We make fittings and filters for domestic pools. Owners of above-ground pools keep asking for an automatic suction cleaner that runs off the filter pump they already have.

1. Volume: 40,000 a year for several seasons. It sells in the lower middle of the market, so cost counts in every piece.
2. Power: the pool pump's suction only, 0.3 bar at about 95 litres a minute. No electricity in the water.
3. Connection: standard 1 1/2 inch (38 mm) push-fit cleaner hose. Its cuff is 45 mm outside for the first 56 mm and 49 mm above that. The hose must not wind itself up.
4. Coverage: it works the floor unattended, leaves walls and ladder feet by itself, and doesn't keep repeating one track.
5. Floor: thin vinyl liner over sand. It must not scuff the liner or clamp itself down on it.
6. Pumps differ. The owner must be able to match the cleaner to a weak or strong pump in a minute, without taking it apart.
7. Size: within a 350 mm circle and 250 mm high without hose, to pass behind ladders and fit our carton.
8. Mass: under 2.5 kg dry without hose, for lifting with one hand.
9. It sinks by itself, lands the right way up and drains when lifted.
10. Water is chlorinated or salted, with sand in it, and the cleaner lies in full sun between uses. No grease.
11. Twigs and grit will jam it. The owner clears the drive with a household screwdriver, every week if need be, for years.
12. It should have a friendly character that children like.

We run our own injection moulding, toolroom, plastic welding and assembly, with some turning and sheet work. Outside suppliers provide springs, extrusions, castings, bearings, fasteners, rubber, foam and printing.

## Design

**What the water can give**

I have 95 l/min, or 1.58 l/s, and 0.3 bar, most of which a long hose will eat. I allow the head about 0.07 bar. Some water must steer and some will leak at seams, so I count on 1.18 l/s for the main drive. Through a 21 mm throat (346 mm²) that is a jet of 3.4 m/s, costing ½ρv² = 5.8 kPa. It fits.

The jet strikes a water wheel 28 mm behind its axis. At 300 rpm the vanes there move at 0.88 m/s, so the torque is 1.18 × (3.4 − 0.88) × 0.028 = 0.08 N m. Everything that moves the cleaner must live on that.

**Wheels or feet**

Driven wheels are the obvious choice. At 3 m/min a 60 mm wheel turns at 16 rpm, so the turbine needs about 19:1, which means two gear stages standing in sand and twigs. A single flapper that chops the flow has almost no parts, but it leaves steering to the hose, and item 4 rules that out.

So it walks. Each end of the turbine carries a 30 mm eccentric with a 3.2 mm throw, the two 180° apart. Two rollers on a fork straddle each eccentric, and the fork rocks a long pod about an axis 60 mm lower. That gives atan(3.2/60), about 3° each way, and 3.9 mm up and as much down at feet 74 mm from the axis. There are no gears. At mid-stroke the eccentric pushes with 0.08/0.0032 = 25 N. That is 1.5 N m at one pod and 20 N at a foot, where I expect 6 to 9 N to hold the whole head down.

Each foot slants 28° and folds another 25° against a wire spring. Pressed down, it pushes the head forward; lifted, it swings out again. The spring starts at about 7 N mm over an 8.4 mm lever, so a foot folds under 0.8 N. With a foot fully folded its pin stands 23 mm above the floor and the pod's sole is 20 mm below the pin, so the sole stays clear. The head stands on elastomer shoes. As it sinks on folded feet, the front flap and the wings can brush the liner, but they are hinged and give way.

A knock is the bad case. If a pod is forced against its eccentric, a rib meets the tray at 3.7°, so the fork can wind up by 3.7 + 3.1 = 6.8°. I make the fork's arms slender, with a round crotch of 12 mm radius, so that they spring that far at an estimated 9 N m. The roller then pushes with 9/0.060 = 150 N, and beside the crotch, 32 mm lower, an arm 13 × 3 mm bends at about 150 × 32/84 = 57 MPa; the 10.5 mm square that drives the pod sees about T/(0.208a³) = 37 MPa in shear. Both are high for glass-filled polypropylene, and the roller, 8 mm beside the arm, also twists it by 3 × 150 × 8/(13 × 3²) = 31 MPa in shear. With the bending that makes about 78 MPa, close to what breaks the material, so before release the fork needs softer arms or a tougher plastic, then a knock test. The pod's socket is 0.08 mm tight on the square, so a small rocking angle isn't lost in play.

The turbine runs in open 17 × 35 × 10 ball bearings with acetal races and glass balls, since there is no grease. The left bearing locates it and the right one floats 1 mm each way.

**Holding down without clamping**

Two side wings and two flaps close a shallow room of roughly 0.05 m² under the belly. At 90 Pa that adds 4.5 N to about 1.5 N of weight in water. The flaps are the relief valve: sprung, they fold 35° inward when suction rises. With the feet swung out, the front lip hangs 1.7 mm above the floor. The rear blade turns up like a ski at 5.5 mm, so it rides over what the front one let in.

For weak and strong pumps, the rear spring's fixed leg lies under a crank pin that a screwdriver turns to three clicked positions. I estimate that the rear flap opens at 40, 90 or 125 Pa, and the front one, which isn't adjusted, at 70.

**Turning off the wall**

The hose holds a cone on top, and the head turns itself about that cone. Taking this drive from the main turbine would need about 100:1 and a reversing clutch in the dirt. I prefer a second, small turbine with a jet for each direction, fed with screened water. The screen's 0.5 mm slots keep coarse grit out of the gear teeth. Each nozzle is 8.8 × 6 mm, so 0.14 l/s leaves at 2.7 m/s. Three gear pairs, 3.6 × 4 × 9.6 = 138:1, turn the head at 400/138 = 2.9 rpm. The cone turns without end, so the hose needn't follow the head round.

A valve disc chooses the jet. It should turn once in about two minutes, while a small water wheel runs happily at 1,000 rpm, so I need about 2,000:1. Two worm stages would do it, but they waste much of 1 N mm. Five spur stages of 10 to 46 teeth give 4.6⁵ = 2,060:1, and four of the five gears are the same moulding.

The ports are 32° and 52° wide under a 32° window, so they are open for 64° and 84° of a 124 s turn: 22 and 29 s, with straight runs of 42 and 31 s between. Equal ports would bring the head back to its old heading.

**Materials and moulds**

At 40,000 a year nearly everything is injection moulded, and that sets the shapes: walls near 2.5 mm, draft on the deeper faces, and housings split at the turbine's axis so that the bearings drop into half seats.
- The dome and bumper are ASA, for the sun. The bodies and pods are ABS.
- Turbines, feet and all gears but the last are acetal, which runs wet, though free chlorine slowly attacks it.
- The forks are glass-filled polypropylene, the flaps polypropylene, and the wings soft LDPE.
- The cone and the last gear are one piece of clear polycarbonate, tapered about the nominal 38 mm. Two HDPE rings carry it.
- Springs, steel pins and screws are 316 stainless.

The character is a diver: a sunk mask with two raised eyes, shaped to draw straight up.

**Assembly and service**

I build the top with its gears, cone and dome, then turn it over for the steering turbine and its cover. The timer, screen and main turbine go into the lower middle body; the top closes over them and long screws join the two and the bumper. The undercarriage follows with its forks over the eccentrics, then the access cover, flaps and hose. There are no cables.

For a jam the owner undoes one M4 screw and lifts off the cover, throat included, which opens the way to the turbine. The screw runs in a brass insert, because a thread cut in ABS would wear out. The pods come off with a 1/4 inch nut driver behind a snap-in plug.

**Check against the brief**

- Volume: suits moulding. Cost: not costed. Forty-two moulded designs are a lot of tooling, which must be costed with the pieces before release.
- Suction: the flow and pressure budget closes on paper; to be tested.
- Hose: the fit is met. The spigot runs from 37.4 to 39.3 mm across, and the well is at least 58 mm wide round a 45 mm cuff. Winding up is to be tested, since a head that is held fast lets the cone twist the hose; if that kinks it, the drive needs a slip clutch.
- Coverage: to be tested. I estimate 0.39 N m at the cone after friction, while the feet skid at 0.36. This margin is thin, 8% on estimates, so turning isn't shown: if the skid measures higher, the cone needs a lower gear.
- Liner: to be tested for scuffing and hold-down. The belly is only 10 mm up, so larger stones are pushed along, not swallowed, and can score the vinyl. Tell me what sizes to expect, since the belly may have to rise.
- Pump matching: the three settings are reached from outside, as asked; whether their pressures suit weak and strong pumps is to be tested. The front flap opens before the upper two, so work out first whether these differ; if not, the front one needs a stiffer spring.
- Size: met, at 310 mm of 350 across the bumper and 217.5 mm of 250 high.
- Mass: about 2.0 kg estimated, to be weighed.
- Sinking upright: to be tested. Four floats and air holes help, but the centre of mass lies only about 1.5 mm below the centre of buoyancy; larger deck floats may be needed. Draining: partly missed. The well has notches, and each pod's trough, which would keep up to about 70 ml, has two 6 mm holes in its sole. These four take nothing from the jets. At 90 Pa they let at most 113 mm² × 0.42 m/s = 0.05 l/s into the room under the belly, 4% of what the throat draws. But the lower tray has no drain hole of its own and keeps a little water, and the box under the turbine up to about a quarter of a litre, because the throat stands up in it. Both need drain holes, the box's under a flap that the suction shuts, since open holes take water from the jets and the steering has little to spare. The tray's must be small, and lead into the turbine chamber so that the suction draws no grit in through them, with gaps in the ribs that dam its floor. Whether pods, tray and box then empty, and the head still turns, has to be tried.
- Water, sun and grease: nothing needs grease, and the shell that faces the sun is ASA. Life in sun and chlorine is to be tested, above all for the acetal gears, the ABS pods and the polycarbonate cone. So is wear by sand in the open bearings, and salt water on the brass inserts, which may have to be stainless.
- Clearing jams: the turbine is reached with one screw, as asked; its wear over years is to be tested. A jam in the forks may need the lower body off, which is four more screws. Weekly use would wear out threads cut in plain ABS, so these four are M4 screws in brass inserts too, at the cost of the inserts and of bosses 11 mm wide, where a plain thread needs 8.6. The timer, where fine grit can wedge, lies behind six more screws in plain ABS, which need inserts too.
- Character: drawn as a diver; the print and the children's opinion come later.

**To be done next**

The model that follows doesn't have the drains of the box and the tray, the inserts for the six screws before the timer, or the softer or tougher fork yet. These can alter moulds, so they hold up its release.
1. Open and close the cover's and the lower body's fastenings as often as years of weekly jams would.
2. Work out the box's flap, which must open under less than 40 mm of water and shut when the pump starts, and the tray's holes. Add these drains, then lift a full head and see what stays in it, and try whether it still turns off a wall.

design.py (build123d, millimetres) builds the pieces and their assembly, and ends with product, the parts list, where each made piece names the folder of its shop programs. Its other words: bodies: what moves as one, the first standing still; joins: how the copies of a body hold; joints: a tree, each at 0 in the pose drawn; stops: copies that meet at the end of a range; couples: gears, screws, belts and cables; followers: pushed along until they touch; springs: their two ends; order: each copy with the way it comes from, and how far; show: about six seconds of the product at work; pushed: stays until it is moved on; bends: pressed aside as the other moves; limbs: a latch, tab or flap that bends as part of its piece; yearly: how many are made in a year; spec: the ratings, loads, sizes and flows of such a product; drives: what moves each axis; balances: it walks, flies, swims or balances. Part 1 of 3:

FILE: design.py
"""A suction cleaner for above-ground pools: a water turbine rocks two pods on sprung feet, and a timed second turbine steers it about its hose."""

import functools
from itertools import accumulate, pairwise
from math import acos, asin, atan2, cos, degrees, hypot, pi, radians, sin, sqrt, tan

from build123d import *


# The face looks toward -y; right is +x and left is -x.
WALL = 2.5
DRAFT = 1.0
SLIGHT = 0.6  # draft of ribs, bosses, bores and journals
SIDES = (-1, 1)
BOSS_D, PILOT_D, CLEAR_D = 8.6, 3.3, 4.5  # for 4.2 thread-forming screws
SMALL_BOSS_D, SMALL_PILOT_D, SMALL_CLEAR_D = 7.4, 2.7, 3.8  # for 3.5 thread-forming screws

# Main axes
TURBINE_Y, TURBINE_Z = -14, 92
POD_Z = 32  # the pods rock straight below the turbine
CONE_Y = 6
STEER_Y = 72  # steering turbine and valve disc

# Dome; its curved faces are ellipsoids, given as radius, rise and height of the centre
SKIN = (148, 166, 56)
VISOR = (147.5, 163.5, 61)  # the raised frame round the mask
MASK_FLOOR = (142, 162, 56)
EYE_FACE = (145.5, 165, 56)
DOME_RIM_Z, DOME_WALL, MASK_ROUND = 58, 2.6, 4
VISOR_EDGE = [((0, 208.5), (0, 205.5)), ((35, 205), (33, 202)), ((66, 193), (63, 189.5)), ((87, 172), (84, 170)), ((99, 149), (96, 148)), ((104, 124), (101, 124)), ((105, 100), (102, 100)), ((105, 66), (102, 66))]  # x, z at foot and crest
BROW = [((0, 191), (0, 201)), ((28, 187), (30, 197)), ((53, 176), (58, 185)), ((72, 161), (79, 167)), ((84, 145), (91, 148)), ((90, 127), (98, 126))]  # x, z on the mask's floor and at its rim
LEDGE = [((0, 140), (0, 135.5)), ((10, 137), (8, 133)), ((19, 129), (16, 125)), ((28, 122.5), (26, 117)), ((39, 120.5), (39, 114.5)), ((55, 121), (55, 116)), ((74, 123.5), (75, 120)), BROW[-1]]
EYE_X, EYE_Z, EYE_WIDE, EYE_HIGH, EYE_LEAN, EYE_BEVEL, EYE_SAG = 35.5, 153.5, 42, 55, 5, 2.5, 9
EAR_Y, EAR_FOOT_Z, EAR_X, EAR_ROUND = 2, 72, (76, 152), 4
EAR_STEPS = [((147, 190, 56), 190.5, (64, 45)), ((146, 207, 56), 184, (53, 38))]  # face, top, and half widths at root and tip
EAR_ARCH = [(1, 0), (0.92, 0.52), (0.58, 0.87), (0, 1)]
COLLAR_Z, COLLAR_R, COLLAR_DRAFT, COLLAR_ROUND, COLLAR_BLEND = 217.5, 56.5, 3, 3, 4
BLOCK_CORNER, BLOCK_Y, BLOCK_STEP, BLOCK_STEP_Z, BLOCK_STEP_X, BLOCK_STEP_DRAFT = (43, 75), 86, 4, 199, 44, 14
WELL_R, WELL_BORE_R, WELL_Z, WELL_ROUNDS = 45, 30, 203, (3, 8)
WELL_DRAIN, WELL_DRAINS = (14, 5), 4  # notches that let the sand out of the well
VENT_D, VENT_R, VENT_FIRST, VENT_STEP, VENTS = 3.2, 50, 3, -15.5, 4
INTAKE_WIDE, INTAKE_Z = 88, 108  # notch behind the screen

# Bumper
BUMPER_R, BUMPER_Z, BUMPER_TOP_Z, BUMPER_WALL = 155, 36, 62, 3.5
BUMPER_CREASE_Z, BUMPER_BEVEL = 44, 1.7
BUMPER_FLANGE_R, BUMPER_ARM, BUMPER_RIB = 141, 22, 3

# Hose and cone: 1 1/2 inch (38 mm) push-fit pool hose
HOSE_D, HOSE_ROOT_D, HOSE_BORE, HOSE_PITCH = 40, 35, 33, 5
HOSE_PATH = [(0, 6, 240), (-2, 8, 265), (-8, 19, 288), (-18, 43, 308), (-31, 75, 320), (-46, 105, 323), (-63, 124, 314), (-80, 125, 293), (-99, 107, 263), (-118, 78, 235), (-135, 48, 213), (-155, 18, 194), (-179, -10, 180), (-207, -36, 169), (-227, -52, 163)]
CUFF_Z, CUFF_BAND_Z, CUFF_TOP_Z, CUFF_D, CUFF_BAND_D = 182, 238, 256, 45, 49
SPIGOT_D, SPIGOT_TOP_Z, SPIGOT_WALL = 38, 214, 2.3

# Middle bodies
TRAY_Z, SEAM_Z, DECK_Z = 52, TURBINE_Z, 142
BODY_FRONT, BODY_SIDE, BODY_REAR_R, BODY_CORNER, BODY_REAR_X, BODY_ROUND = -88, 92, 120, (84, -76), 85, 28
CHAMBER_X, CHAMBER_FRONT, CHAMBER_REAR, CHAMBER_WALL = 50.4, -62, 34, 2
BUMPER_SCREWS = [(s * x, y) for x, y in ((74, -46), (66, 72)) for s in SIDES]
JOINT_SCREWS = [(s * 76, 22) for s in SIDES]
BASE_SCREWS = [(s * x, y) for x, y in ((26, -72), (42, 44)) for s in SIDES]
TOWERS = [(s * x, y) for x, y in ((76, -26), (74, 48)) for s in SIDES]
TOWER_Z, TOWER_D, TOWER_CUP, DOME_BOSS_D = 166, 14.5, 3, 8
WINDOW_X, WINDOW_HALF = 38, 28
SCREEN_R, SCREEN_THICK, SCREEN_ANGLE, SCREEN_HALF = 116.6, 2, 22, 34
SLOT_LONG, SLOT_WIDE, SLOT_PITCH, SLOT_COLUMN, SLOT_GRID = 10, 0.5, 1.7, 12, (6, 14)
FLOAT_D, FLOAT_HIGH = 31, 32
DECK_FLOATS = [(s * 58, -50) for s in SIDES]  # this pair rights the head, and trims it against the pair in the tray
AIR_HOLES, AIR_HOLE_D = [(s * x, y) for x, y in ((15, -74), (60, 22)) for s in SIDES], 1.5
FUNNEL_R, FUNNEL_Z, NECK_R, NECK_Z, GUSSET_R = 26, 151, 16.5, 157, 38

# Main turbine and A-frames
DISC_D, DISC_X, DISC_THICK, HUB_D, VANE_R, VANE_THICK, VANES = 88, 20, 2, 37, 41, 2.2, 6
ECCENTRIC_D, THROW, ECCENTRIC_END_X, SHOULDER_D, JOURNAL_GRIP, KNURLS = 30, 3.2, 40.2, 21, 7.8, 12
BEARING_BORE, BEARING_D, BEARING_WIDE, BEARING_X = 17, 35, 10, 53  # ISO 15 size 6003
BEARING_RIB, BEARING_FIT, BEARING_FLOATS = 14, 0.1, (0.3, 1)  # play of the seats, across and to each side: the left one locates the turbine
ROLLER_D, ROLLER_WIDE, ROLLER_PIN_D, ROLLER_STUD_D, ROLLER_PLAY = 22, 12, 8.5, 7, 0.4
ROLLER_Y = (ECCENTRIC_D + ROLLER_D) / 2 + 0.1
ROLLER_PIN_BORE, STAKE_D, STAKE_HIGH = 3.2, 9, 1.2
FORK_X, FORK_THICK, FORK_BOSS, FORK_FOOT_R, FORK_END_R = 41, 3, 6.5, 11, 6.5
FORK_CROTCH, FORK_WINDOW = (12, 26), [(0, 8.5), (4.5, 18), (-4.5, 18)]  # crotch: its radius, and the height of its middle
ROLLER_X = FORK_X - ROLLER_PLAY - ROLLER_WIDE / 2
FORK_HIGH = TURBINE_Z - POD_Z
INNER_JOURNAL_D, INNER_END_X, JOURNAL_D, SQUARE, SQUARE_ROUND, SQUARE_END_X, SQUARE_PILOT_D = 9, 11, 14, 10.5, 1.6, 72, 3.6
SQUARE_GRIP = 0.08  # the pod's socket is this much tight on the square, so that it rocks without play
BUSH_D, BUSH_FLATS, BUSH_FLANGE_D = 20, 18, 25
SADDLE_X, SADDLE_BORE, SADDLE_SCREW_Y, SADDLE_PEGS = 21, 8.8, -10.5, [(s * 15, -9.5) for s in SIDES]

# Lower body and access cover
BASE_X, BASE_FRONT, BASE_REAR, BASE_Z, BASE_WALL = 56, -99, 127, 10, 3
PLATE_Z = TRAY_Z - WALL  # underside of the lower body's top plate and of the bumper's arms
SLOPE_Y, CROSSBAR_ZS, BASE_STUDS = -31, (33, 26), [(0, -76), (30, 60)]
HATCH_X, HATCH_FRONT, HATCH_REAR, HATCH_LAP, HATCH_SCREW_Y, HATCH_BOSS_Z = 32, -5, 52, 2.5, 45.5, 16.5
HATCH_BOSS_D, HATCH_THREAD, HATCH_SCREW_LONG = 11, 4, 12  # M4 screws in heat-set inserts hold this cover and the lower body, since the owner opens them at jams
INSERT_D, INSERT_LONG, INSERT_MELT = 5, 10, 0.2  # the hole is this much under the insert's knurl
THROAT_Y, THROAT_D, THROAT_MOUTH_D, THROAT_Z, THROAT_SLANT = 14, 21, 28, 55, 26

# Pods, feet, wings and flaps
TRACK_X, POD_WIDE = 74, 31
POD_IN_X, POD_OUT_X = TRACK_X - POD_WIDE / 2, TRACK_X + POD_WIDE / 2
POD_SOLE_Z, POD_HUMP_Z = 8, 42.5
POD_DRAIN_D, POD_DRAIN_YS = 6, (-50, 40)  # at both ends of the trough
POD_STROKE, POD_STOP, POD_STOP_ARMS = 3.1, 3.7, (-52, 66)  # degrees each way: by the eccentric, and until a rib meets the tray
FOOT_SPAN = 74
FOOT_YS = [TURBINE_Y + s * FOOT_SPAN for s in SIDES]
FOOT_WIDE, FOOT_R, FOOT_LONG, FOOT_WALL, FOOT_FACE_R, FOOT_SLANT, FOOT_FOLD = 25, 10, 24, 2.2, 150, 28, 25
FOOT_PIN_D, FOOT_PIN_LONG, FOOT_PIN_HEAD, FOOT_PIN_KNURL = 4, 32, (6, 1.5), (4.2, 2.4)  # across and long
SHOE_WIDE, SHOE_THICK, SHOE_R, SHOE_PEGS = 23, 6.35, 12.5, [(-5, 4), (5, 5.5)]  # pegs: x and diameter
SHOE_CENTRE = FOOT_LONG + SHOE_THICK - SHOE_R
FOOT_Z = SHOE_CENTRE * cos(radians(FOOT_SLANT)) + SHOE_R
FOOT_ROOF, POCKET_FRONT, POCKET_REAR = 8.5, 10.8, 29  # the foot's pocket, from its pin
POD_FRONT, POD_REAR = FOOT_YS[0] - POCKET_FRONT - WALL, FOOT_YS[1] + POCKET_REAR + WALL
POD_ROOF_Z = FOOT_Z + FOOT_ROOF + WALL
HINGE_X, HINGE_Z, HINGE_D, HOOK_YS, HOOK_WIDE, WING_LIFT = 92.2, 22, 4, (-44, 32), 8, 15
KEEPER_YS, KEEPER_WIDE, KEEPER_X, KEEPER_Z, WING_SLIDE = (-60, 48), 4, HINGE_X + 1.5, HINGE_Z + 2.6, 5
HORN_HIGH, HORN_THICK = 12, 2.6
WING_EDGE = [(86, -87), (110, -74), (128, -56), (141, -29), (146, 0), (143, 28), (132, 52), (113, 70), (86, 81)]
WING_Z, WING_CREASE_Z, WING_TOE_Z, WING_WALL = 2, 17, 6, 2
PLUG_D, PLUG_HEAD_D, PLUG_DEEP, PLUG_REACH, PLUG_WALL, PLUG_SLIT = 11.4, 13, 4.8, 6, 1.1, 1.4
FLAP_YS, FLAP_Z, FLAP_X, FLAP_WALL, FLAP_SLANTS, FLAP_FOLD = (-86, 113), 42, 51, 2.2, (14, 44), 35
FLAP_ARCS = [[(4.5, 9.3), (18, 11.4), (41.5, 0)], [(4.5, 16.7), (19, 21.9), (43.3, 0)]]  # the blades, along and off the chord; the rear one turns up like a ski, above the belly
FLAP_CHEEKS = [[(38.5, -0.8), (13, -3.5)], [(40.5, 0), (36, 8.5), (28, 14.5), (18, 15.5), (10.5, 12), (7, -4)]]  # their inner edges; the rear one passes round the adjuster
FLAP_STOPS = [(41, 41), (44, 29)]  # angles off the upright at which a cheek's corners meet the top plate, hanging and folded
NIB_D, NIB_BORE, NIB_END_X, NIB_WEDGE, RAIL_Z = 6, 2.8, 54.2, (1.4, 4), 21
SPACER_D, SPACER_LONG, SPRING_POST, POST_D, POST_HEAD_D, NOTCH_REACH = 8, 5, 6, 6.3, 7.3, 15
ADJUSTER, ADJUSTER_D, ADJUSTER_END_D, SETTINGS = (100, 32), 13, 6, (-60, 0, 60)  # behind the pod and below the bumper
CAM_D, CAM_THROW, CAM_ANGLE, CAM_LONG = 3.6, 4.5, 45, 5
FINGER_X, FINGER_THICK, FINGER_WIDE, FINGER_SLIT, PIP_HIGH, LUG_HIGH, LUG_ANGLE = -38, 2.5, 7, 1.2, 0.85, 0.9, 16
SPRING_RIB_X = (3.6, 4.9)  # ribs in foot and pod, which keep the foot spring's legs between them
FOOT_SPRING = dict(wire=0.7, mean=6, turns=6, leg=18, preload=20)  # 7 to 15 N mm: a foot folds under 0.8 to 1.1 N, of the 6 to 9 N that hold the head down
FLAP_SPRING = dict(wire=0.6, mean=7.4, turns=5, leg=20, preload=35)  # the front flap opens at 70 Pa, the rear one at 40, 90 or 125; shut, they would make about 110

# Timer: five stages of 10 to 46 teeth, 2060 to 1
PINION_TEETH, SHIFT = 10, 0.4
TIMER_MODULE, TIMER_TEETH, TIMER_STAGES, TIMER_FACE, TIMER_STEP, TIMER_PIN_D, TIMER_PIN_LONG = 0.75, 46, 5, 3, 4, 2, 35
TIMER_GAP = TIMER_MODULE * (PINION_TEETH + TIMER_TEETH) / 2
TIMER_AXES = [(0, STEER_Y), (-TIMER_GAP, STEER_Y)]  # the output's pin, the rotor's pin
CASE_Z, CASE_R, CASE_WALL = TRAY_Z + WALL, 20, 2
ROTOR_Z, ROTOR_D, ROTOR_HIGH, ROTOR_VANES = 57.5, 32, 9.2, 12
FIRST_WHEEL_Z = 67.3
LID_Z = FIRST_WHEEL_Z + TIMER_STAGES * TIMER_STEP + 0.1
JET_D, JET_ARM, JET_Z = 4, 12, 61
DRAIN, DRAIN_D = (-TIMER_GAP, 58), 10
OUTPUT_D, OUTPUT_SQUARE, VALVE_D, VALVE_THICK, VALVE_HUB, VALVE_WINDOW, PORT_R = 8, 5.4, 49, 2, 4.8, 32, (8.5, 22.5)
PORTS = [(0, 32), (195, 52)]  # middle and width: turns of 22 and 29 s between runs of 42 and 31 s, so that no cycle starts on the last one's heading
VALVE_SPRING = dict(wire=0.9, outer=14, coils=3, free=8.6)  # at its free length the disc is still 4 deep on its square
CATCH_X, CATCH_WIDE, CATCH_LONG, CATCH_PROUD, CATCH_BARB = -TIMER_GAP / 2, 5, 8, 1.5, 0.6

# Steering drive: 3.6 x 4 x 9.6 = 138 to 1
COVER_Z, COVER_R, COVER_WALL, COVER_SCREWS = 100, 39.5, 2.2, [(s * 47, 60) for s in SIDES]
COVER_FRONT, EXHAUST_X, EXHAUST_PITCH, EXHAUST_WIDE, EXHAUST_Z, EXHAUSTS = CHAMBER_REAR - 2, 24, 2.9, 1.2, 120, 5
DUCT_WALL, DUCT_Y, DUCT_TOP_Z, NOZZLE_X, NOZZLE_Y, NOZZLE_LIP, RAMP = 1.7, (-31.3, 8.8), 109.6, (24.6, 33.4), -19, 1.5, 25  # y from the steering axis
DUCT_PEG, DUCT_PEG_D = (0, STEER_Y - 26), 2.4
WHEEL_Z, WHEEL_D, WHEEL_DISC_D, BLADE_HIGH, BLADES, AXLE_D, AXLE_LONG = 113, 72, 50, 12, 24, 3, 40
AXLE_Z = DECK_Z + 2 - AXLE_LONG
SPINDLE_MODULE, SPINDLE_TEETH, SPINDLE_Z, SPINDLE_D, SPINDLE_FLATS = 0.8, 36, 131, 8, 5.6
IDLER_MODULE, IDLER_TEETH, IDLER_Z, IDLER_HIGH, IDLER_PIN_D, IDLER_PIN_LONG, IDLER_PIN_Z = 1.25, 40, 150, 12.5, 3, 20, 141.5
CONE_MODULE, CONE_TEETH, CONE_GEAR_Z = 1.25, 96, 156
GEAR_FACE, RING_THICK, CONE_WASHER_D = 5, 1.5, 68
SPINDLE = (0, STEER_Y + SPINDLE_MODULE * (PINION_TEETH + SPINDLE_TEETH) / 2)
PINION_Z, PINION_HIGH = IDLER_Z - 1, 7
CONE_TOP_Z = CONE_GEAR_Z + GEAR_FACE
WELL_END_Z = CONE_TOP_Z + RING_THICK + 0.3
_far, _near, _span = CONE_MODULE * (PINION_TEETH + CONE_TEETH) / 2, IDLER_MODULE * (PINION_TEETH + IDLER_TEETH) / 2, SPINDLE[1] - CONE_Y
_along = (_far**2 - _near**2 + _span**2) / (2 * _span)
IDLER = (-sqrt(_far**2 - _along**2), CONE_Y + _along)
TIMER_PIN_ZS = (CASE_Z + 3, CASE_Z + 0.9)
VALVE_SPRING_Z = LID_Z + CASE_WALL + VALVE_THICK
VALVE_SPRING_LONG = COVER_Z - VALVE_THICK - VALVE_SPRING_Z
ORIGIN = [(0, 0)]
LEFT = Plane((0, 0, 0), x_dir=(0, 1, 0), z_dir=(-1, 0, 0))  # looks out of the left side, as Plane.YZ out of the right


# ---- Features


def lean(high, draft=SLIGHT):
    return high * tan(radians(draft))


def polar(radius, angle, centre=(0, 0)):
    return centre[0] + radius * cos(radians(angle)), centre[1] + radius * sin(radians(angle))


def outline(points, radius=0):
    with BuildSketch(mode=Mode.PRIVATE) as s:
        with BuildLine():
            Polyline(*points, close=True)
        make_face()
        if radius:
            fillet(s.vertices(), radius)
    return s.sketch


def oblong(x0, x1, y0, y1, radius=0):
    return outline([(x0, y0), (x1, y0), (x1, y1), (x0, y1)], radius)


def sector(r0, r1, middle, angle, centre=(0, 0)):
    inner, outer = ([polar(r, middle + k * angle / 2, centre) for k in (-1, 0, 1)] for r in (r0, r1))
    with BuildSketch(mode=Mode.PRIVATE) as s:
        with BuildLine():
            ThreePointArc(*inner)
            ThreePointArc(*outer)
            Line(inner[0], outer[0])
            Line(inner[2], outer[2])
        make_face()
    return s.sketch


def double_d(d, flats):
    with BuildSketch(mode=Mode.PRIVATE) as s:
        Circle(d / 2)
        Rectangle(d + 1, flats, mode=Mode.INTERSECT)
    return s.sketch


def drafted(sketch, z0, z1, draft=SLIGHT, mode=Mode.ADD, plane=Plane.XY):
    """Extrudes a sketch from z0 toward z1, narrowing by the draft."""
    solids = [extrude(f, amount=abs(z1 - z0), taper=draft, mode=Mode.PRIVATE) for f in sketch.faces()]
    add([plane.location * Pos(0, 0, z0) * (s if s.center().Z * (z1 - z0) > 0 else s.mirror(Plane.XY)) for s in solids], mode=mode)


def block(x0, x1, y0, y1, z0, z1, radius=0, draft=SLIGHT, mode=Mode.ADD, plane=Plane.XY):
    drafted(oblong(x0, x1, y0, y1, radius), z0, z1, draft, mode, plane)


def posts(places, d, z0, z1, draft=SLIGHT, mode=Mode.ADD, plane=Plane.XY):
    """Round bosses, d across at z0, that narrow toward z1."""
    high = abs(z1 - z0)
    seats = [Plane((x, y, z0), x_dir=(1, 0, 0), z_dir=(0, 0, z1 - z0)) for x, y in places]
    solids = [Solid.make_cone(d / 2, d / 2 - lean(high, draft), high, s) if draft else Solid.make_cylinder(d / 2, high, s) for s in seats]
    add([plane.location * s for s in solids], mode=mode)


def holes(places, d, z0, z1, draft=0, plane=Plane.XY):
    posts(places, d, z0, z1, draft, Mode.SUBTRACT, plane)


def pilots(places, d, mouth_z, end_z):
    """Drafted holes for thread-forming screws or an insert, d across at half their depth."""
    holes(places, d + lean(abs(end_z - mouth_z)), mouth_z, end_z, SLIGHT)


def turned(points, x=0, y=0, mode=Mode.ADD):
    """Revolves (radius, z) points about an upright through x, y."""
    add(Pos(x, y) * revolve(Plane.XZ * outline(points), Axis.Z, mode=Mode.PRIVATE), mode=mode)


def across(points, x0, x1, mode=Mode.ADD):
    """Extrudes (y, z) points from x0 to x1."""
    drafted(outline(points), x0, x1, 0, mode, Plane.YZ)


def lengthwise(points, y0, y1, mode=Mode.ADD):
    """Extrudes (x, z) points from y0 to y1."""
    drafted(outline(points), -y0, -y1, 0, mode, Plane.XZ)


@functools.cache
def teeth(module, count, thinner=0.0):
    """Involute teeth of 20 degrees, the first on +x; pinions are shifted out and wheels in. A pair has 0.15 modules of backlash."""
    shift, pressure = SHIFT if count == PINION_TEETH else -SHIFT, radians(20)
    pitch_r = module * count / 2
    base, root, tip = pitch_r * cos(pressure), pitch_r + module * (shift - 1.25) - thinner, pitch_r + module * (shift + 0.9) - thinner
    involute = lambda a: tan(a) - a
    half = lambda r: degrees((pi / 2 - 0.075 + 2 * shift * tan(pressure) - 2.2 * thinner / module) / count + involute(pressure) - involute(acos(min(base / r, 1))))
    start = max(base, root)
    flank = [start, start + 0.4 * (tip - start), tip]
    edges = []
    for k in range(count):
        at = k * 360 / count
        up, down = ([polar(r, at + s * half(r)) for r in flank] for s in SIDES)
        feet = [polar(root, at + s * half(root)) for s in SIDES]
        edges += [Edge.make_three_point_arc(*up), Edge.make_line(up[2], down[2]), Edge.make_three_point_arc(*down[::-1])]
        if root < base:
            edges += [Edge.make_line(feet[0], up[0]), Edge.make_line(down[0], feet[1])]
        edges.append(Edge.make_line(feet[1], polar(root, at + 360 / count - half(root))))
    return Face(Wire(edges))


def meshed(driver, turn, follower, count):
    """The angle at which a wheel's teeth fall between those of its pinion, which stands at turn."""
    toward = degrees(atan2(follower[1] - driver[1], follower[0] - driver[0]))
    return toward + 180 + 180 / count - (turn - toward) * PINION_TEETH / count


# ---- Dome


def cap(shape, inset, foot_z):
    """Half an ellipsoid of revolution, standing on foot_z, with its seam at the back."""
    r, rise, centre = shape[0] - inset, shape[1] - inset, shape[2]
    with BuildPart(mode=Mode.PRIVATE) as p:
        with BuildSketch(Plane.YZ):
            with Locations((0, centre)):
                Ellipse(r, rise)
            with Locations((0, foot_z)):
                Rectangle(2 * r, 2 * rise, align=Align.MIN, mode=Mode.INTERSECT)
        revolve(axis=Axis.Z)
    return p.part


def on_cap(shape, x, z, inset=0):
    r, rise, centre = shape
    point = Vector(x, -sqrt(r * r * (1 - ((z - centre) / rise) ** 2) - x * x), z)
    return point - Vector(x / r**2, point.Y / r**2, (z - centre) / rise**2).normalized() * inset


def bevel(rows, foot_cap, crest_cap, inset):
    """(foot, crest) points of a bevel on the face, from left to right; rows give its right half. Inside the wall it lies toward its crest."""
    right = []
    for a, b in rows:
        shift = (Vector(b) - Vector(a)).normalized() * inset * 0.5
        right.append([on_cap(shape, x + shift.X, z + shift.Y, inset) for shape, (x, z) in ((foot_cap, a), (crest_cap, b))])
    return [[Vector(-p.X, p.Y, p.Z) for p in pair] for pair in right[:0:-1]] + right


def bevelled(curves, past=0.35):
    """The solid within a closed bevel, which runs on past its foot and crest to flat ends inside and in front of the dome."""
    rings = [[[foot + (crest - foot) * t for foot, crest in curve] for curve in curves] for t in (-past, 1 + past)]
    ends = [[[Vector(p.X * k, y, SKIN[2] + (p.Z - SKIN[2]) * k) for p in curve] for curve in ring] for ring, y, k in ((rings[0], -30, 0.8), (rings[1], -170, 1))]
    closed = len(curves) == 1
    runs = [[0, *accumulate((b - a).length for a, b in pairwise(curve + curve[:closed]))] for curve in rings[0]]
    wires = [Wire([Edge.make_spline(curve, periodic=closed, parameters=run) for curve, run in zip(ring, runs)]) for ring in (ends[0], *rings, ends[1])]
    return Solid.make_loft(wires, ruled=True)


def eye(side, inset):
    """A raised oval; its bevel runs down into the ledge, so that it draws from the mould."""
    rim = []
    for angle in range(-90, 270, 30):
        u, v = polar(1, angle)
        pair = []
        for shape, grow, sag in ((MASK_FLOOR, EYE_BEVEL, -EYE_SAG * min(v, 0)), (EYE_FACE, 0, 0)):
            x, z = (EYE_WIDE / 2 + grow - inset / 2) * u, (EYE_HIGH / 2 + grow - inset / 2) * v - sag
            pair.append(on_cap(shape, side * (EYE_X + x - grow / 2 - lean(z + sag, EYE_LEAN)), EYE_Z + z, inset))
        rim.append(pair)
    return bevelled([rim]) & cap(EYE_FACE, inset, DOME_RIM_Z)


def mask_recess(inset):
    """What the mask takes out of the dome: a bevelled recess, less the two eyes."""
    brow, ledge = (bevel(rows, MASK_FLOOR, VISOR, inset) for rows in (BROW, LEDGE))
    with BuildPart(mode=Mode.PRIVATE) as p:
        add(bevelled([brow, ledge[::-1]]))
        add(cap(MASK_FLOOR, inset, DOME_RIM_Z), mode=Mode.SUBTRACT)
        for side in SIDES:
            add(eye(side, inset), mode=Mode.SUBTRACT)
    return p.part


def visor(inset):
    """The frame round the mask; its sides run down as two creases that die into the dome."""
    arch = bevel(VISOR_EDGE, (SKIN[0] - 0.3, SKIN[1] - 0.3, SKIN[2]), (VISOR[0] + 1, VISOR[1] + 0.5, VISOR[2]), inset)
    return bevelled([arch, [arch[-1], arch[0]]]) & cap(VISOR, inset, DOME_RIM_Z + 12)


def collar_outline(inset):
    r, (x, y) = COLLAR_R - inset, (BLOCK_CORNER[0] - inset, BLOCK_CORNER[1] - inset)
    touch = polar(r, degrees(atan2(y - CONE_Y, x) - acos(r / hypot(x, y - CONE_Y))), (0, CONE_Y))
    with BuildSketch(mode=Mode.PRIVATE) as s:
        with BuildLine():
            ThreePointArc((-touch[0], touch[1]), (0, CONE_Y - r), touch)
            Line(touch, (x, y))
            ThreePointArc((x, y), (0, BLOCK_Y - inset), (-x, y))
            Line((-x, y), (-touch[0], touch[1]))
        make_face()
        fillet(s.vertices().group_by(Axis.Y)[-1], 8 - inset)
    return s.sketch


def ear(face, top, half_widths, inset):
    """One step of the right side boss: an arch, faced by an ellipsoid that sinks into the dome below."""
    with BuildPart(mode=Mode.PRIVATE) as p:
        for x, half in zip(EAR_X, half_widths):
            with BuildSketch(Plane.YZ.offset(x)):
                with BuildLine(Location((EAR_Y, EAR_FOOT_Z))):
                    w, h = half - inset, top - inset - EAR_FOOT_Z
                    Spline(*[(-u * w, v * h) for u, v in EAR_ARCH], *[(u * w, v * h) for u, v in EAR_ARCH[-2::-1]])
                    Line((w, 0), (-w, 0))
                make_face()
        loft(ruled=True)
        add(cap(face, inset, DOME_RIM_Z), mode=Mode.INTERSECT)
        fillet(p.edges().filter_by(lambda e: e.center().X > EAR_X[0] + 1 and e.center().Z > top - 20), EAR_ROUND - inset)
    return p.part


@functools.cache
def dome_form(inset, foot_z):
    """The dome as a solid: its outside, or with an inset the room within."""
    root_z = 175
    with BuildPart(mode=Mode.PRIVATE) as p:
        add(cap(SKIN, inset, foot_z))
        # Collar and the raised block behind it, with a sloping step round its back
        with BuildPart(mode=Mode.PRIVATE) as collar:
            drafted(collar_outline(inset - lean(COLLAR_Z - root_z, COLLAR_DRAFT)), root_z, COLLAR_Z - inset, COLLAR_DRAFT)
            fillet(collar.edges().group_by(Axis.Z)[-1], max(COLLAR_ROUND - inset, 1))
        add(collar.part)
        if not inset:
            fillet(p.edges(Select.NEW), COLLAR_BLEND)
        with BuildPart(mode=Mode.PRIVATE) as step:
            spread = lean(BLOCK_STEP_Z - root_z + 8, BLOCK_STEP_DRAFT) - inset
            block(-BLOCK_STEP_X - spread, BLOCK_STEP_X + spread, BLOCK_CORNER[1] - 20 - spread, BLOCK_Y + BLOCK_STEP + spread, root_z - 8, BLOCK_STEP_Z - inset, 9 + spread, BLOCK_STEP_DRAFT)
            fillet(step.edges().group_by(Axis.Z)[-1], max(COLLAR_ROUND - inset, 1))
        add(step.part)
        # Side bosses
        for step in EAR_STEPS:
            right = ear(*step, inset)
            add([right, right.mirror(Plane.YZ)])
        add(visor(inset))
        add(mask_recess(inset), mode=Mode.SUBTRACT)
        # The ledge under the mask is rounded; the brow keeps its edge
        if not inset:
            frame = p.faces().filter_by(lambda f: f.inner_wires()).sort_by(lambda f: f.center(CenterOf.BOUNDING_BOX).Y)[0]
            fillet(frame.inner_wires()[0].edges().filter_by(lambda e: e.center().Z < EYE_Z - 12), MASK_ROUND)
        # Well for the hose's cuff; its tube holds the cone gear down
        over, low = 6, WELL_Z - inset * 0.4
        flare = (WELL_R - WELL_BORE_R) / (COLLAR_Z - WELL_Z)
        bore = WELL_BORE_R + inset
        turned([(0, WELL_END_Z), (bore - lean(low - WELL_END_Z, DRAFT), WELL_END_Z), (bore, low), (bore + flare * (COLLAR_Z + over - low), COLLAR_Z + over), (0, COLLAR_Z + over)], 0, CONE_Y, Mode.SUBTRACT)
        circles = p.edges().filter_by(GeomType.CIRCLE).filter_by(lambda e: e.radius < WELL_R + 5 and e.length > pi * WELL_BORE_R).sort_by(Axis.Z)
        for edge, radius in zip((circles[-1], circles[-2]), WELL_ROUNDS):
            fillet(edge, max(radius - inset, 0.5))
    return p.part


def vents():
    return [(s * x, y) for s in SIDES for x, y in (polar(VENT_R, VENT_FIRST + k * VENT_STEP, (0, CONE_Y)) for k in range(VENTS))]


def intake_outline(grow=0):
    half, low = INTAKE_WIDE / 2 + grow, DOME_RIM_Z - 20
    return outline([(-half - 4, low), (half + 4, low), (half, INTAKE_Z + grow), (-half, INTAKE_Z + grow)], 8)


def well_drains(grow=0):
    wide, high = WELL_DRAIN
    with BuildPart(mode=Mode.PRIVATE) as p:
        for k in range(WELL_DRAINS):
            block(WELL_BORE_R - 3 - grow, WELL_BORE_R + 5, -wide / 2 - grow, wide / 2 + grow, WELL_END_Z - 1, WELL_END_Z + high + grow, draft=5, plane=Plane(Pos(0, CONE_Y) * Rot(0, 0, (k + 0.5) * 360 / WELL_DRAINS)))
    return p.part


@functools.cache
def make_dome():
    with BuildPart() as p:
        add(dome_form(0, DOME_RIM_Z))
        add(dome_form(DOME_WALL, DOME_RIM_Z - 1), mode=Mode.SUBTRACT)
        holes(vents(), VENT_D, COLLAR_Z - DOME_WALL - 1, COLLAR_Z + 1)
        add(well_drains(), mode=Mode.SUBTRACT)
        # Four screw bosses
        with BuildPart(mode=Mode.PRIVATE) as bosses:
            posts(TOWERS, DOME_BOSS_D + 2 * lean(40), TOWER_Z + 40, TOWER_Z)
            add(cap(SKIN, DOME_WALL / 2, DOME_RIM_Z), mode=Mode.INTERSECT)
        add(bosses.part)
        for x, y in TOWERS:
            ceiling = SKIN[2] + (SKIN[1] - DOME_WALL) * sqrt(1 - (hypot(x, y) / (SKIN[0] - DOME_WALL)) ** 2)
            pilots([(x, y)], PILOT_D, TOWER_Z, ceiling - 0.6)
        # A crossed rib keeps the intermediate gear on its pin
        x, y = IDLER
        for a, b in ((6, 1.2), (1.2, 6)):
            block(x - a, x + a, y - b, y + b, COLLAR_Z - DOME_WALL, IDLER_Z + IDLER_HIGH + 0.4)
        drafted(intake_outline(), -100, -160, 0, Mode.SUBTRACT, Plane.XZ)
    return p.part


def make_bumper():
    """A band round the dome's foot, bevelled below a crease, on a flange and four ribbed arms."""
    r, inner = BUMPER_R, BUMPER_R - BUMPER_WALL
    up, down = lean(BUMPER_TOP_Z - PLATE_Z, DRAFT), lean(PLATE_Z - BUMPER_Z, DRAFT)
    with BuildPart() as p:
        turned([(r, PLATE_Z), (r - up, BUMPER_TOP_Z), (inner + up, BUMPER_TOP_Z), (inner, TRAY_Z), (BUMPER_FLANGE_R, TRAY_Z), (BUMPER_FLANGE_R, PLATE_Z), (inner, PLATE_Z), (inner + down, BUMPER_Z), (r - BUMPER_BEVEL, BUMPER_Z), (r - lean(PLATE_Z - BUMPER_CREASE_Z, DRAFT), BUMPER_CREASE_Z)])
        fillet(p.edges().group_by(Axis.Z)[-1] + p.edges().group_by(Axis.Z)[0].sort_by(SortBy.LENGTH)[-1:], 1.2)
        for x, y in BUMPER_SCREWS:
            arm = Plane.XY.rotated((0, 0, degrees(atan2(y, x))))
            start, half = hypot(x, y), BUMPER_ARM / 2
            drafted(outline([(start, -8), (inner - 4, -half), (inner - 4, half), (start, 8)]), PLATE_Z, TRAY_Z, 0, plane=arm)
            # A rib runs out under each side of the arm, and round the screw's head
            with BuildSketch(mode=Mode.PRIVATE) as rib:
                for r, end, mode in ((7.5, inner + 1, Mode.ADD), (7.5 - BUMPER_RIB, inner + 2, Mode.SUBTRACT)):
                    with Locations((start, 0)):
                        Circle(r, mode=mode)
                        Rectangle(end - start, 2 * r, align=(Align.MIN, Align.CENTER), mode=mode)
            drafted(rib.sketch, PLATE_Z, PLATE_Z - BUMPER_RIB, 0, plane=arm)
        posts(BUMPER_SCREWS, 16, PLATE_Z, TRAY_Z, 0)
        holes(BUMPER_SCREWS, CLEAR_D, PLATE_Z, TRAY_Z)
    return p.part


# ---- Middle bodies


@functools.cache
def body_outline(inset):
    x, y = BODY_CORNER
    rear = (BODY_REAR_X, sqrt(BODY_REAR_R**2 - BODY_REAR_X**2))
    with BuildSketch(mode=Mode.PRIVATE) as s:
        with BuildLine():
            ThreePointArc((-x, y), (0, BODY_FRONT), (x, y))
            ThreePointArc((-rear[0], rear[1]), (0, BODY_REAR_R), rear)
            for side in SIDES:
                ThreePointArc((side * x, y), (side * BODY_SIDE, CONE_Y), (side * rear[0], rear[1]))
        make_face()
        fillet(s.vertices(), BODY_ROUND)
        if inset:
            offset(amount=-inset)
    return s.sketch


def middle_body(base_z):
    """What the two middle bodies share: a tray from the seam to base_z, with its half of the turbine chamber, bearing seats and screen guides."""
    way = 1 if base_z > SEAM_Z else -1
    floor_z, deep = base_z - way * WALL, abs(base_z - SEAM_Z) - WALL
    root = lean(deep)
    with BuildPart(mode=Mode.PRIVATE) as p:
        drafted(body_outline(0), SEAM_Z, base_z, DRAFT)
        fillet(p.edges().group_by(Axis.Z)[0 if way < 0 else -1], WALL + 1)
        with BuildPart(mode=Mode.PRIVATE) as room:
            drafted(body_outline(WALL), SEAM_Z, floor_z, DRAFT)
            fillet(room.edges().group_by(Axis.Z)[0 if way < 0 else -1], 1)
        add(room.part, mode=Mode.SUBTRACT)
        # Turbine chamber, with a ribbed bearing pocket on each side
        out = CHAMBER_WALL + root
        block(-CHAMBER_X - out, CHAMBER_X + out, CHAMBER_FRONT - out, CHAMBER_REAR + out, floor_z, SEAM_Z, 3)
        end, half = BEARING_X + BEARING_WIDE + 3.6 + root, BEARING_D / 2 + 2.2 + root
        block(-end, end, TURBINE_Y - half, TURBINE_Y + half, floor_z, SEAM_Z, 2)
        block(-CHAMBER_X, CHAMBER_X, CHAMBER_FRONT, CHAMBER_REAR, SEAM_Z, floor_z if way > 0 else base_z, 1.5, mode=Mode.SUBTRACT)
        for side in SIDES:
            for y in (TURBINE_Y - half + 1, TURBINE_Y + half - 1):
                block(side * (end - 1), side * (BODY_SIDE - 2.6), y - 0.8, y + 0.8, floor_z, floor_z - way * BEARING_RIB)
        for side, play in zip(SIDES, BEARING_FLOATS):
            near, far, r = side * (BEARING_X - play), side * (BEARING_X + BEARING_WIDE + play), (BEARING_D + BEARING_FIT) / 2
            for d, x0, x1 in ((2 * r, near, far), (BEARING_D - 6, side * (CHAMBER_X - 2), side * (BEARING_X + BEARING_WIDE + 1.4))):
                with BuildPart(mode=Mode.PRIVATE) as seat:
                    posts([(TURBINE_Y, TURBINE_Z)], d, x0 - side, x1 + side, 0, plane=Plane.YZ)
                    block(x0, x1, TURBINE_Y - d, TURBINE_Y + d, SEAM_Z, SEAM_Z + way * d, mode=Mode.INTERSECT)
                add(seat.part, mode=Mode.SUBTRACT)
            block(near - side * 0.5, far + side * 0.5, TURBINE_Y - r - 0.5, TURBINE_Y + r + 0.5, SEAM_Z, SEAM_Z + way, draft=30, mode=Mode.SUBTRACT)
        with BuildPart(mode=Mode.PRIVATE) as coring:
            block(BEARING_X - 0.4, BEARING_X + BEARING_WIDE + 1.4, TURBINE_Y - half + 1.9, TURBINE_Y + half - 1.9, base_z, SEAM_Z + way * 11.5)
            holes([(TURBINE_Y, TURBINE_Z)], BEARING_D + 4, CHAMBER_X, end, plane=Plane.YZ)
        add([coring.part, coring.part.mirror(Plane.YZ)], mode=Mode.SUBTRACT)
        # Window for the screen, and its two flared grooves
        block(-WINDOW_X, WINDOW_X, STEER_Y + 30, BODY_REAR_R + 10, SEAM_Z, SEAM_Z + way * WINDOW_HALF, draft=3, mode=Mode.SUBTRACT)
        back, wall = SCREEN_R - SCREEN_THICK - 0.2, BODY_REAR_R - WALL + 0.7
        with BuildPart(mode=Mode.PRIVATE) as guide:
            place = Plane.XY.rotated((0, 0, 90 - SCREEN_ANGLE))
            drafted(outline([(wall, 0), (back, 0), (back, 5), (back - 2.2, 5), (back - 2.2, -2.3), (wall, -2.3)]), floor_z, SEAM_Z, plane=place)
            block(back - 1, wall, -1, 2, floor_z, SEAM_Z + way * SCREEN_HALF, plane=place)
            block(back - 1, wall + 3, -1, 8, SEAM_Z, SEAM_Z + way * 3, draft=20, mode=Mode.SUBTRACT, plane=place)
        add([guide.part, guide.part.mirror(Plane.YZ)])
    return p.part


def case_outline(radius):
    with BuildSketch(mode=Mode.PRIVATE) as s:
        with Locations((-TIMER_GAP / 2, STEER_Y)):
            SlotCenterToCenter(TIMER_GAP, 2 * radius)
    return s.sketch


def make_lower_middle_body():
    floor_z = TRAY_Z + WALL
    tall = BUMPER_SCREWS + JOINT_SCREWS
    with BuildPart() as p:
        add(middle_body(TRAY_Z))
        posts(tall, BOSS_D + 2 * lean(SEAM_Z - floor_z), floor_z, SEAM_Z)
        holes(tall, CLEAR_D + 2 * lean(SEAM_Z - TRAY_Z), SEAM_Z, TRAY_Z, SLIGHT)
        # Bosses for the lower body's inserts, which are set from below
        posts(BASE_SCREWS, HATCH_BOSS_D, floor_z, floor_z + INSERT_LONG + 1.5)
        pilots(BASE_SCREWS, INSERT_D - INSERT_MELT, TRAY_Z, TRAY_Z + INSERT_LONG + 1.5)
        # Fence for the timer's case, and the hole that drains it
        foot = CASE_R + CASE_WALL - lean(LID_Z - CASE_Z)
        drafted(case_outline(foot + 1.8), floor_z, floor_z + 2.5, 0)
        drafted(case_outline(foot + 0.2), floor_z, floor_z + 2.5, 0, Mode.SUBTRACT)
        holes([DRAIN], DRAIN_D, TRAY_Z, floor_z)
        # Two studs that locate the lower body
        posts(BASE_STUDS, 4, TRAY_Z, TRAY_Z - 2, 10)
    return p.part


def cover_outline(radius, front):
    with BuildSketch(mode=Mode.PRIVATE) as s:
        with BuildLine():
            ThreePointArc((radius, STEER_Y), (0, STEER_Y + radius), (-radius, STEER_Y))
            Polyline((-radius, STEER_Y), (-radius, front), (radius, front), (radius, STEER_Y))
        make_face()
    return s.sketch


def make_upper_middle_body():
    ceiling = DECK_Z - WALL
    tall = BUMPER_SCREWS + JOINT_SCREWS
    with BuildPart() as p:
        add(middle_body(DECK_Z))
        # Lip over the lower middle body's rim, with a lead-in
        with BuildPart(mode=Mode.PRIVATE) as lip:
            drafted(body_outline(-2), SEAM_Z - 3, SEAM_Z + 2, DRAFT)
            drafted(body_outline(-0.2), SEAM_Z - 3, SEAM_Z, 0, Mode.SUBTRACT)
            drafted(body_outline(-1), SEAM_Z - 3, SEAM_Z - 1.4, 30, Mode.SUBTRACT)
            drafted(body_outline(1), SEAM_Z, SEAM_Z + 2, 0, Mode.SUBTRACT)
            block(-WINDOW_X - lean(3, 3), WINDOW_X + lean(3, 3), STEER_Y, BODY_REAR_R + 10, SEAM_Z - 3, SEAM_Z + 3, draft=3, mode=Mode.SUBTRACT)
        add(lip.part)
        # Ribs in front of the chamber
        for x in (-30, 0, 30):
            block(x - 1, x + 1, BODY_FRONT + 2 + abs(x) / 20, CHAMBER_FRONT - 1, ceiling, ceiling - 25)
        # The steering cover's front wall fills this gap in the turbine chamber; a fence locates it
        block(-COVER_R - 0.3, COVER_R + 0.3, CHAMBER_REAR - 4, CHAMBER_REAR + 6, SEAM_Z, ceiling, mode=Mode.SUBTRACT)
        with BuildPart(mode=Mode.PRIVATE) as fence:
            drafted(cover_outline(COVER_R + 1.5, CHAMBER_REAR + 10), ceiling, ceiling - 2.5, 0)
            drafted(cover_outline(COVER_R - lean(ceiling - COVER_Z) + 0.2, CHAMBER_REAR), ceiling, ceiling - 2.5, 0, Mode.SUBTRACT)
        add(fence.part)
        # Funnel and neck under the cone, with four gussets
        neck = NECK_R + WALL
        turned([(0, ceiling), (FUNNEL_R + 3, ceiling), (FUNNEL_R + 1, DECK_Z), (neck, FUNNEL_Z + 1), (neck - lean(NECK_Z - FUNNEL_Z - 1), NECK_Z), (0, NECK_Z)], 0, CONE_Y)
        with BuildPart(mode=Mode.PRIVATE) as gussets:
            for angle in (45, 135):
                block(-GUSSET_R, GUSSET_R, -0.9, 0.9, DECK_Z, FUNNEL_Z, plane=Plane(Pos(0, CONE_Y) * Rot(0, 0, angle)))
            turned([(0, DECK_Z), (GUSSET_R - 0.5, DECK_Z), (neck, FUNNEL_Z), (0, FUNNEL_Z)], 0, CONE_Y, Mode.INTERSECT)
        add(gussets.part)
        turned([(0, ceiling), (FUNNEL_R, ceiling), (NECK_R, FUNNEL_Z), (NECK_R - lean(NECK_Z - FUNNEL_Z, DRAFT), NECK_Z), (0, NECK_Z)], 0, CONE_Y, Mode.SUBTRACT)
        # Screw bosses, cored from above
        for places, d, pilot, end_z in ((tall, BOSS_D, PILOT_D, SEAM_Z), (COVER_SCREWS, SMALL_BOSS_D, SMALL_PILOT_D, COVER_Z + COVER_WALL)):
            posts(places, d + 2 * lean(ceiling - end_z), ceiling, end_z)
            pilots(places, pilot, end_z, end_z + 17)
            holes(places, d - 3.6, DECK_Z, end_z + 19, SLIGHT)
        # The air leaves from under the deck, so that the head sinks
        holes(AIR_HOLES, AIR_HOLE_D, ceiling, DECK_Z)
        # Hollow posts for two floats
        posts(DECK_FLOATS, BOSS_D + 0.8, DECK_Z, DECK_Z + FLOAT_HIGH - 4)
        holes(DECK_FLOATS, BOSS_D - 3, ceiling, DECK_Z + FLOAT_HIGH - 6, SLIGHT)
        # Towers that carry the dome, each with a flared cup for its boss
        posts(TOWERS, TOWER_D, DECK_Z, TOWER_Z + TOWER_CUP)
        cup = DOME_BOSS_D / 2 + 0.2
        for x, y in TOWERS:
            turned([(0, TOWER_Z), (cup, TOWER_Z), (cup + 0.05, TOWER_Z + 1.2), (cup + 1.5, TOWER_Z + TOWER_CUP), (0, TOWER_Z + TOWER_CUP)], x, y, Mode.SUBTRACT)
        holes(TOWERS, TOWER_D - 4.4, ceiling, TOWER_Z - WALL, SLIGHT)
        holes(TOWERS, CLEAR_D, TOWER_Z - WALL, TOWER_Z)
        # Seats of the steering turbine's axle, the spindle and the intermediate gear's pin
        posts([TIMER_AXES[0]], 7, DECK_Z, DECK_Z + 4)
        posts([TIMER_AXES[0]], 7, ceiling, ceiling - 2, 0)
        holes([TIMER_AXES[0]], AXLE_D + 0.1, ceiling - 2, DECK_Z + 2)
        posts([SPINDLE], SPINDLE_D + 4.6, DECK_Z, PINION_Z - 0.3)
        posts([SPINDLE], SPINDLE_D + 4.6, ceiling, ceiling - 2, 0)
        holes([SPINDLE], SPINDLE_D + 0.3, ceiling - 2, PINION_Z, SLIGHT)
        posts([IDLER], IDLER_PIN_D + 5, DECK_Z, IDLER_Z - 0.1)
        holes([IDLER], IDLER_PIN_D - 0.04, IDLER_PIN_Z, IDLER_Z)
        holes([IDLER], IDLER_PIN_D + 0.7, IDLER_Z - 0.1, IDLER_Z - 0.8, 30)
    return p.part


def make_screen():
    """Its slots keep back the grit that would wedge in the timer's teeth and the steering wheel's gaps."""
    with BuildPart() as p:
        drafted(sector(SCREEN_R - SCREEN_THICK, SCREEN_R, 90, 2 * SCREEN_ANGLE - 0.2), 0.1 - SCREEN_HALF, SCREEN_HALF - 0.1, 0)
        with BuildSketch(Plane.XZ):
            with Locations([(0, s * (WINDOW_HALF / 2 + 0.5)) for s in SIDES]):
                with GridLocations(SLOT_COLUMN, SLOT_PITCH, *SLOT_GRID):
                    Rectangle(SLOT_LONG, SLOT_WIDE)
        extrude(amount=-BODY_REAR_R, mode=Mode.SUBTRACT)
    return p.part


def make_float():
    with BuildPart() as p:
        posts(ORIGIN, FLOAT_D, 0, FLOAT_HIGH, 1.5)
        fillet(p.edges().group_by(Axis.Z)[-1], 3)
        holes(ORIGIN, BOSS_D + 0.7, 0, FLOAT_HIGH, DRAFT)
    return p.part


# ---- Lower body


def adjuster_plane(setting=0):
    """Across the adjuster's axis, as Plane.YZ, and turned with it."""
    return Plane(Pos(0, *ADJUSTER) * Rot(setting, 0, 0) * Plane.YZ.location)


def pip_outline():
    r = ADJUSTER_D / 2
    return outline([(0.2 - r, -1.3), (-r - PIP_HIGH, -0.1), (-r - PIP_HIGH, 0.1), (0.2 - r, 1.3)])


def base_side_holes():
    """Sketches of the holes through the left and the right wall: bushing, flap pivots and adjuster; at its head, three notches and the lug's arc."""
    sketches = []
    for d in (ADJUSTER_D, ADJUSTER_END_D):
        with BuildSketch(mode=Mode.PRIVATE) as s:
            with Locations((TURBINE_Y, POD_Z)):
                add(double_d(BUSH_D - 0.06, BUSH_FLATS))
            with Locations([(y, FLAP_Z) for y in FLAP_YS]):
                Circle(NIB_D / 2 + 0.15)
            with Locations(ADJUSTER):
                Circle(d / 2 + 0.15)
                if d == ADJUSTER_D:
                    add([Rot(0, 0, setting) * pip_outline() for setting in SETTINGS])
                    add(sector(d / 2, d / 2 + LUG_HIGH + 0.2, 0, SETTINGS[-1] - SETTINGS[0] + LUG_ANGLE))
        sketches.append(s.sketch)
    return sketches


def adjuster_ticks(proud=0.1):
    """One, two and three strokes, from the softest setting to the stiffest, sunk into the left wall."""
    with BuildPart(mode=Mode.PRIVATE) as p:
        for strokes, setting in enumerate(SETTINGS[::-1], 1):
            for k in range(strokes):
                y = 1.7 * (k - (strokes - 1) / 2)
                block(y - 0.4, y + 0.4, ADJUSTER_D / 2 + 1.9, ADJUSTER_D / 2 + 4.6, -BASE_X - proud, 0.6 - BASE_X, draft=0, plane=adjuster_plane(setting))
    return p.part


def base_room(grow, low_z):
    """The box under the turbine, with its sloping front."""
    x = BASE_X - BASE_WALL + grow
    with BuildPart(mode=Mode.PRIVATE) as p:
        block(-x, x, BASE_FRONT, CHAMBER_REAR + grow, TRAY_Z, low_z)
        across([(CHAMBER_FRONT - 1.25 * grow, TRAY_Z), (SLOPE_Y - 1.25 * grow, BASE_Z + WALL), (SLOPE_Y - 1.25 * grow, low_z - 1), (BASE_REAR, low_z - 1), (BASE_REAR, TRAY_Z)], -BASE_X, BASE_X, Mode.INTERSECT)
    return p.part

def make_lower_body():
    floor_z, inner = BASE_Z + WALL, BASE_X - BASE_WALL + 0.25
    saddle_screw = [(0, TURBINE_Y + SADDLE_SCREW_Y)]
    rear_wall = CHAMBER_REAR + WALL
    with BuildPart() as p:
        block(-BASE_X, BASE_X, BASE_FRONT, BASE_REAR, TRAY_Z, BASE_Z, 3)
        # A bay for each flap, behind a crossbar
        with BuildPart(mode=Mode.PRIVATE) as bays:
            block(-inner, inner, BASE_FRONT + WALL - 0.2, BASE_REAR - WALL + 0.2, BASE_Z, PLATE_Z, 1)
            across([(CHAMBER_FRONT - 3.2, TRAY_Z), (SLOPE_Y - 1.2, BASE_Z), (rear_wall - lean(PLATE_Z - BASE_Z), BASE_Z), (rear_wall, TRAY_Z)], -BASE_X, BASE_X, Mode.SUBTRACT)
        add(bays.part, mode=Mode.SUBTRACT)
        for end, way, bar_z in zip((BASE_FRONT, BASE_REAR), (1, -1), CROSSBAR_ZS):
            across([(end - way, bar_z), (end + way * 3, bar_z), (end + way * 9, 19), (end + way * 26, BASE_Z), (end - way, BASE_Z)], -BASE_X, BASE_X, Mode.SUBTRACT)
        # Channel from the timer's drain into the box
        block(DRAIN[0] - 7.5, DRAIN[0] + 7.5, CHAMBER_REAR + 1, DRAIN[1] + 7, PLATE_Z, PLATE_Z - 5)
        add(base_room(0, floor_z), mode=Mode.SUBTRACT)
        block(DRAIN[0] - 5.2, DRAIN[0] + 5.2, CHAMBER_REAR - 2, DRAIN[1] + 4.7, TRAY_Z, PLATE_Z - 2.8, mode=Mode.SUBTRACT)
        # Opening for the access cover, with a ledge on each side and a boss behind
        for s in SIDES:
            block(s * (HATCH_X - HATCH_LAP), s * (HATCH_X + 1.5), HATCH_FRONT - 1, CHAMBER_REAR + 1, floor_z, floor_z + 2, draft=0)
        block(-HATCH_X, HATCH_X, HATCH_FRONT, rear_wall + 1, BASE_Z, floor_z, draft=0, mode=Mode.SUBTRACT)
        posts([(0, HATCH_SCREW_Y)], HATCH_BOSS_D + 2 * lean(PLATE_Z - HATCH_BOSS_Z), PLATE_Z, HATCH_BOSS_Z)
        block(-1.1, 1.1, CHAMBER_REAR + 1, HATCH_SCREW_Y, PLATE_Z, HATCH_BOSS_Z + 2)
        pilots([(0, HATCH_SCREW_Y)], INSERT_D - INSERT_MELT, HATCH_BOSS_Z, HATCH_BOSS_Z + INSERT_LONG + 1.5)
        holes([(0, HATCH_SCREW_Y)], HATCH_BOSS_D - 3.6, TRAY_Z, HATCH_BOSS_Z + INSERT_LONG + 3.5, SLIGHT)
        # Cradle and screw boss of the saddle
        for s in SIDES:
            block(s * 15 - 1.1, s * 15 + 1.1, TURBINE_Y - 5.5, TURBINE_Y + 5.5, floor_z, POD_Z - 4.5)
        holes([(TURBINE_Y, POD_Z)], SADDLE_BORE + 4.4, -SADDLE_X, SADDLE_X, plane=Plane.YZ)
        posts(saddle_screw, SMALL_BOSS_D, floor_z, POD_Z - WALL)
        pilots(saddle_screw, SMALL_PILOT_D, POD_Z - WALL, floor_z)
        # Flared rails lead each flap's nibs up to their holes, and close over them as a bearing
        r = NIB_D / 2 + 0.15
        for y in FLAP_YS:
            with BuildPart(mode=Mode.PRIVATE) as rails:
                for s in SIDES:
                    block(s * (FLAP_X + 0.3), s * (BASE_X - 2), y - r - 2, y + r + 2, PLATE_Z, RAIL_Z)
                way = [(r, FLAP_Z), (r + lean(FLAP_Z - RAIL_Z - 4), RAIL_Z + 4), (r + 1, RAIL_Z)]
                across([(y + u, z) for u, z in way] + [(y - u, z) for u, z in way[::-1]], -BASE_X, BASE_X, Mode.SUBTRACT)
                holes([(y, FLAP_Z)], 2 * r, -BASE_X, BASE_X, plane=Plane.YZ)
            add(rails.part)
        # A funnel leads the front flap spring's leg into its notch
        x, y, z = spring_notch()
        block(x - 4.8, x + 4.8, y - 1.2, y + 1.2, PLATE_Z, z - 5)
        lengthwise([(x - 0.5, z), (x + 0.5, z), (x + 3.6, z - 5), (x - 3.6, z - 5)], y - 2, y + 2, Mode.SUBTRACT)
        holes(BASE_SCREWS, CLEAR_D, PLATE_Z, TRAY_Z)
        holes(BASE_STUDS, 4.2, PLATE_Z, TRAY_Z)
        for s, sketch in zip(SIDES, base_side_holes()):
            drafted(sketch, s * (BASE_X + 0.1), s * (BASE_X - BASE_WALL - 1), 0, Mode.SUBTRACT, Plane.YZ)
        add(adjuster_ticks(), mode=Mode.SUBTRACT)
    return p.part


def make_access_cover():
    """Closes the box and carries the throat, whose jet strikes the vanes behind the turbine's axis."""
    top, x, r, mouth = BASE_Z + WALL, HATCH_X - 0.2, THROAT_D / 2, THROAT_MOUTH_D / 2
    high = THROAT_Z + 10
    with BuildPart() as p:
        block(-x, x, HATCH_FRONT + 0.2, HATCH_REAR, BASE_Z, top, 1.5, 0)
        turned([(0, top), (mouth + 1.8, top), (r + 2.7, BASE_Z + 8), (r + 2.2, high), (0, high)], 0, THROAT_Y)
        turned([(0, BASE_Z), (mouth, BASE_Z), (r + 0.5, BASE_Z + 7), (r, high), (0, high)], 0, THROAT_Y, Mode.SUBTRACT)
        split(bisect_by=Plane((0, THROAT_Y, THROAT_Z), z_dir=(0, -lean(1, THROAT_SLANT), 1)), keep=Keep.BOTTOM)
        for s in SIDES:
            # A tongue that hooks over the floor, and a finger grip
            across([(HATCH_FRONT + 3, top), (HATCH_FRONT + 2.5, top + 2.1), (HATCH_FRONT - HATCH_LAP, top + 2.1), (HATCH_FRONT - HATCH_LAP, top + 0.6), (HATCH_FRONT - 1.2, top + 0.1), (HATCH_FRONT + 0.2, top + 0.1), (HATCH_FRONT + 0.2, top)], s * 19, s * 28)
            block(s * 19 - 0.9, s * 19 + 0.9, THROAT_Y + 12, THROAT_Y + 30, BASE_Z, BASE_Z - 2.5, 0.8, 0)
        posts([(0, HATCH_SCREW_Y)], 12.4, top, HATCH_BOSS_Z, 3)
        holes([(0, HATCH_SCREW_Y)], 8.8, BASE_Z, HATCH_BOSS_Z - WALL, DRAFT)
        holes([(0, HATCH_SCREW_Y)], CLEAR_D, BASE_Z, HATCH_BOSS_Z)
    return p.part
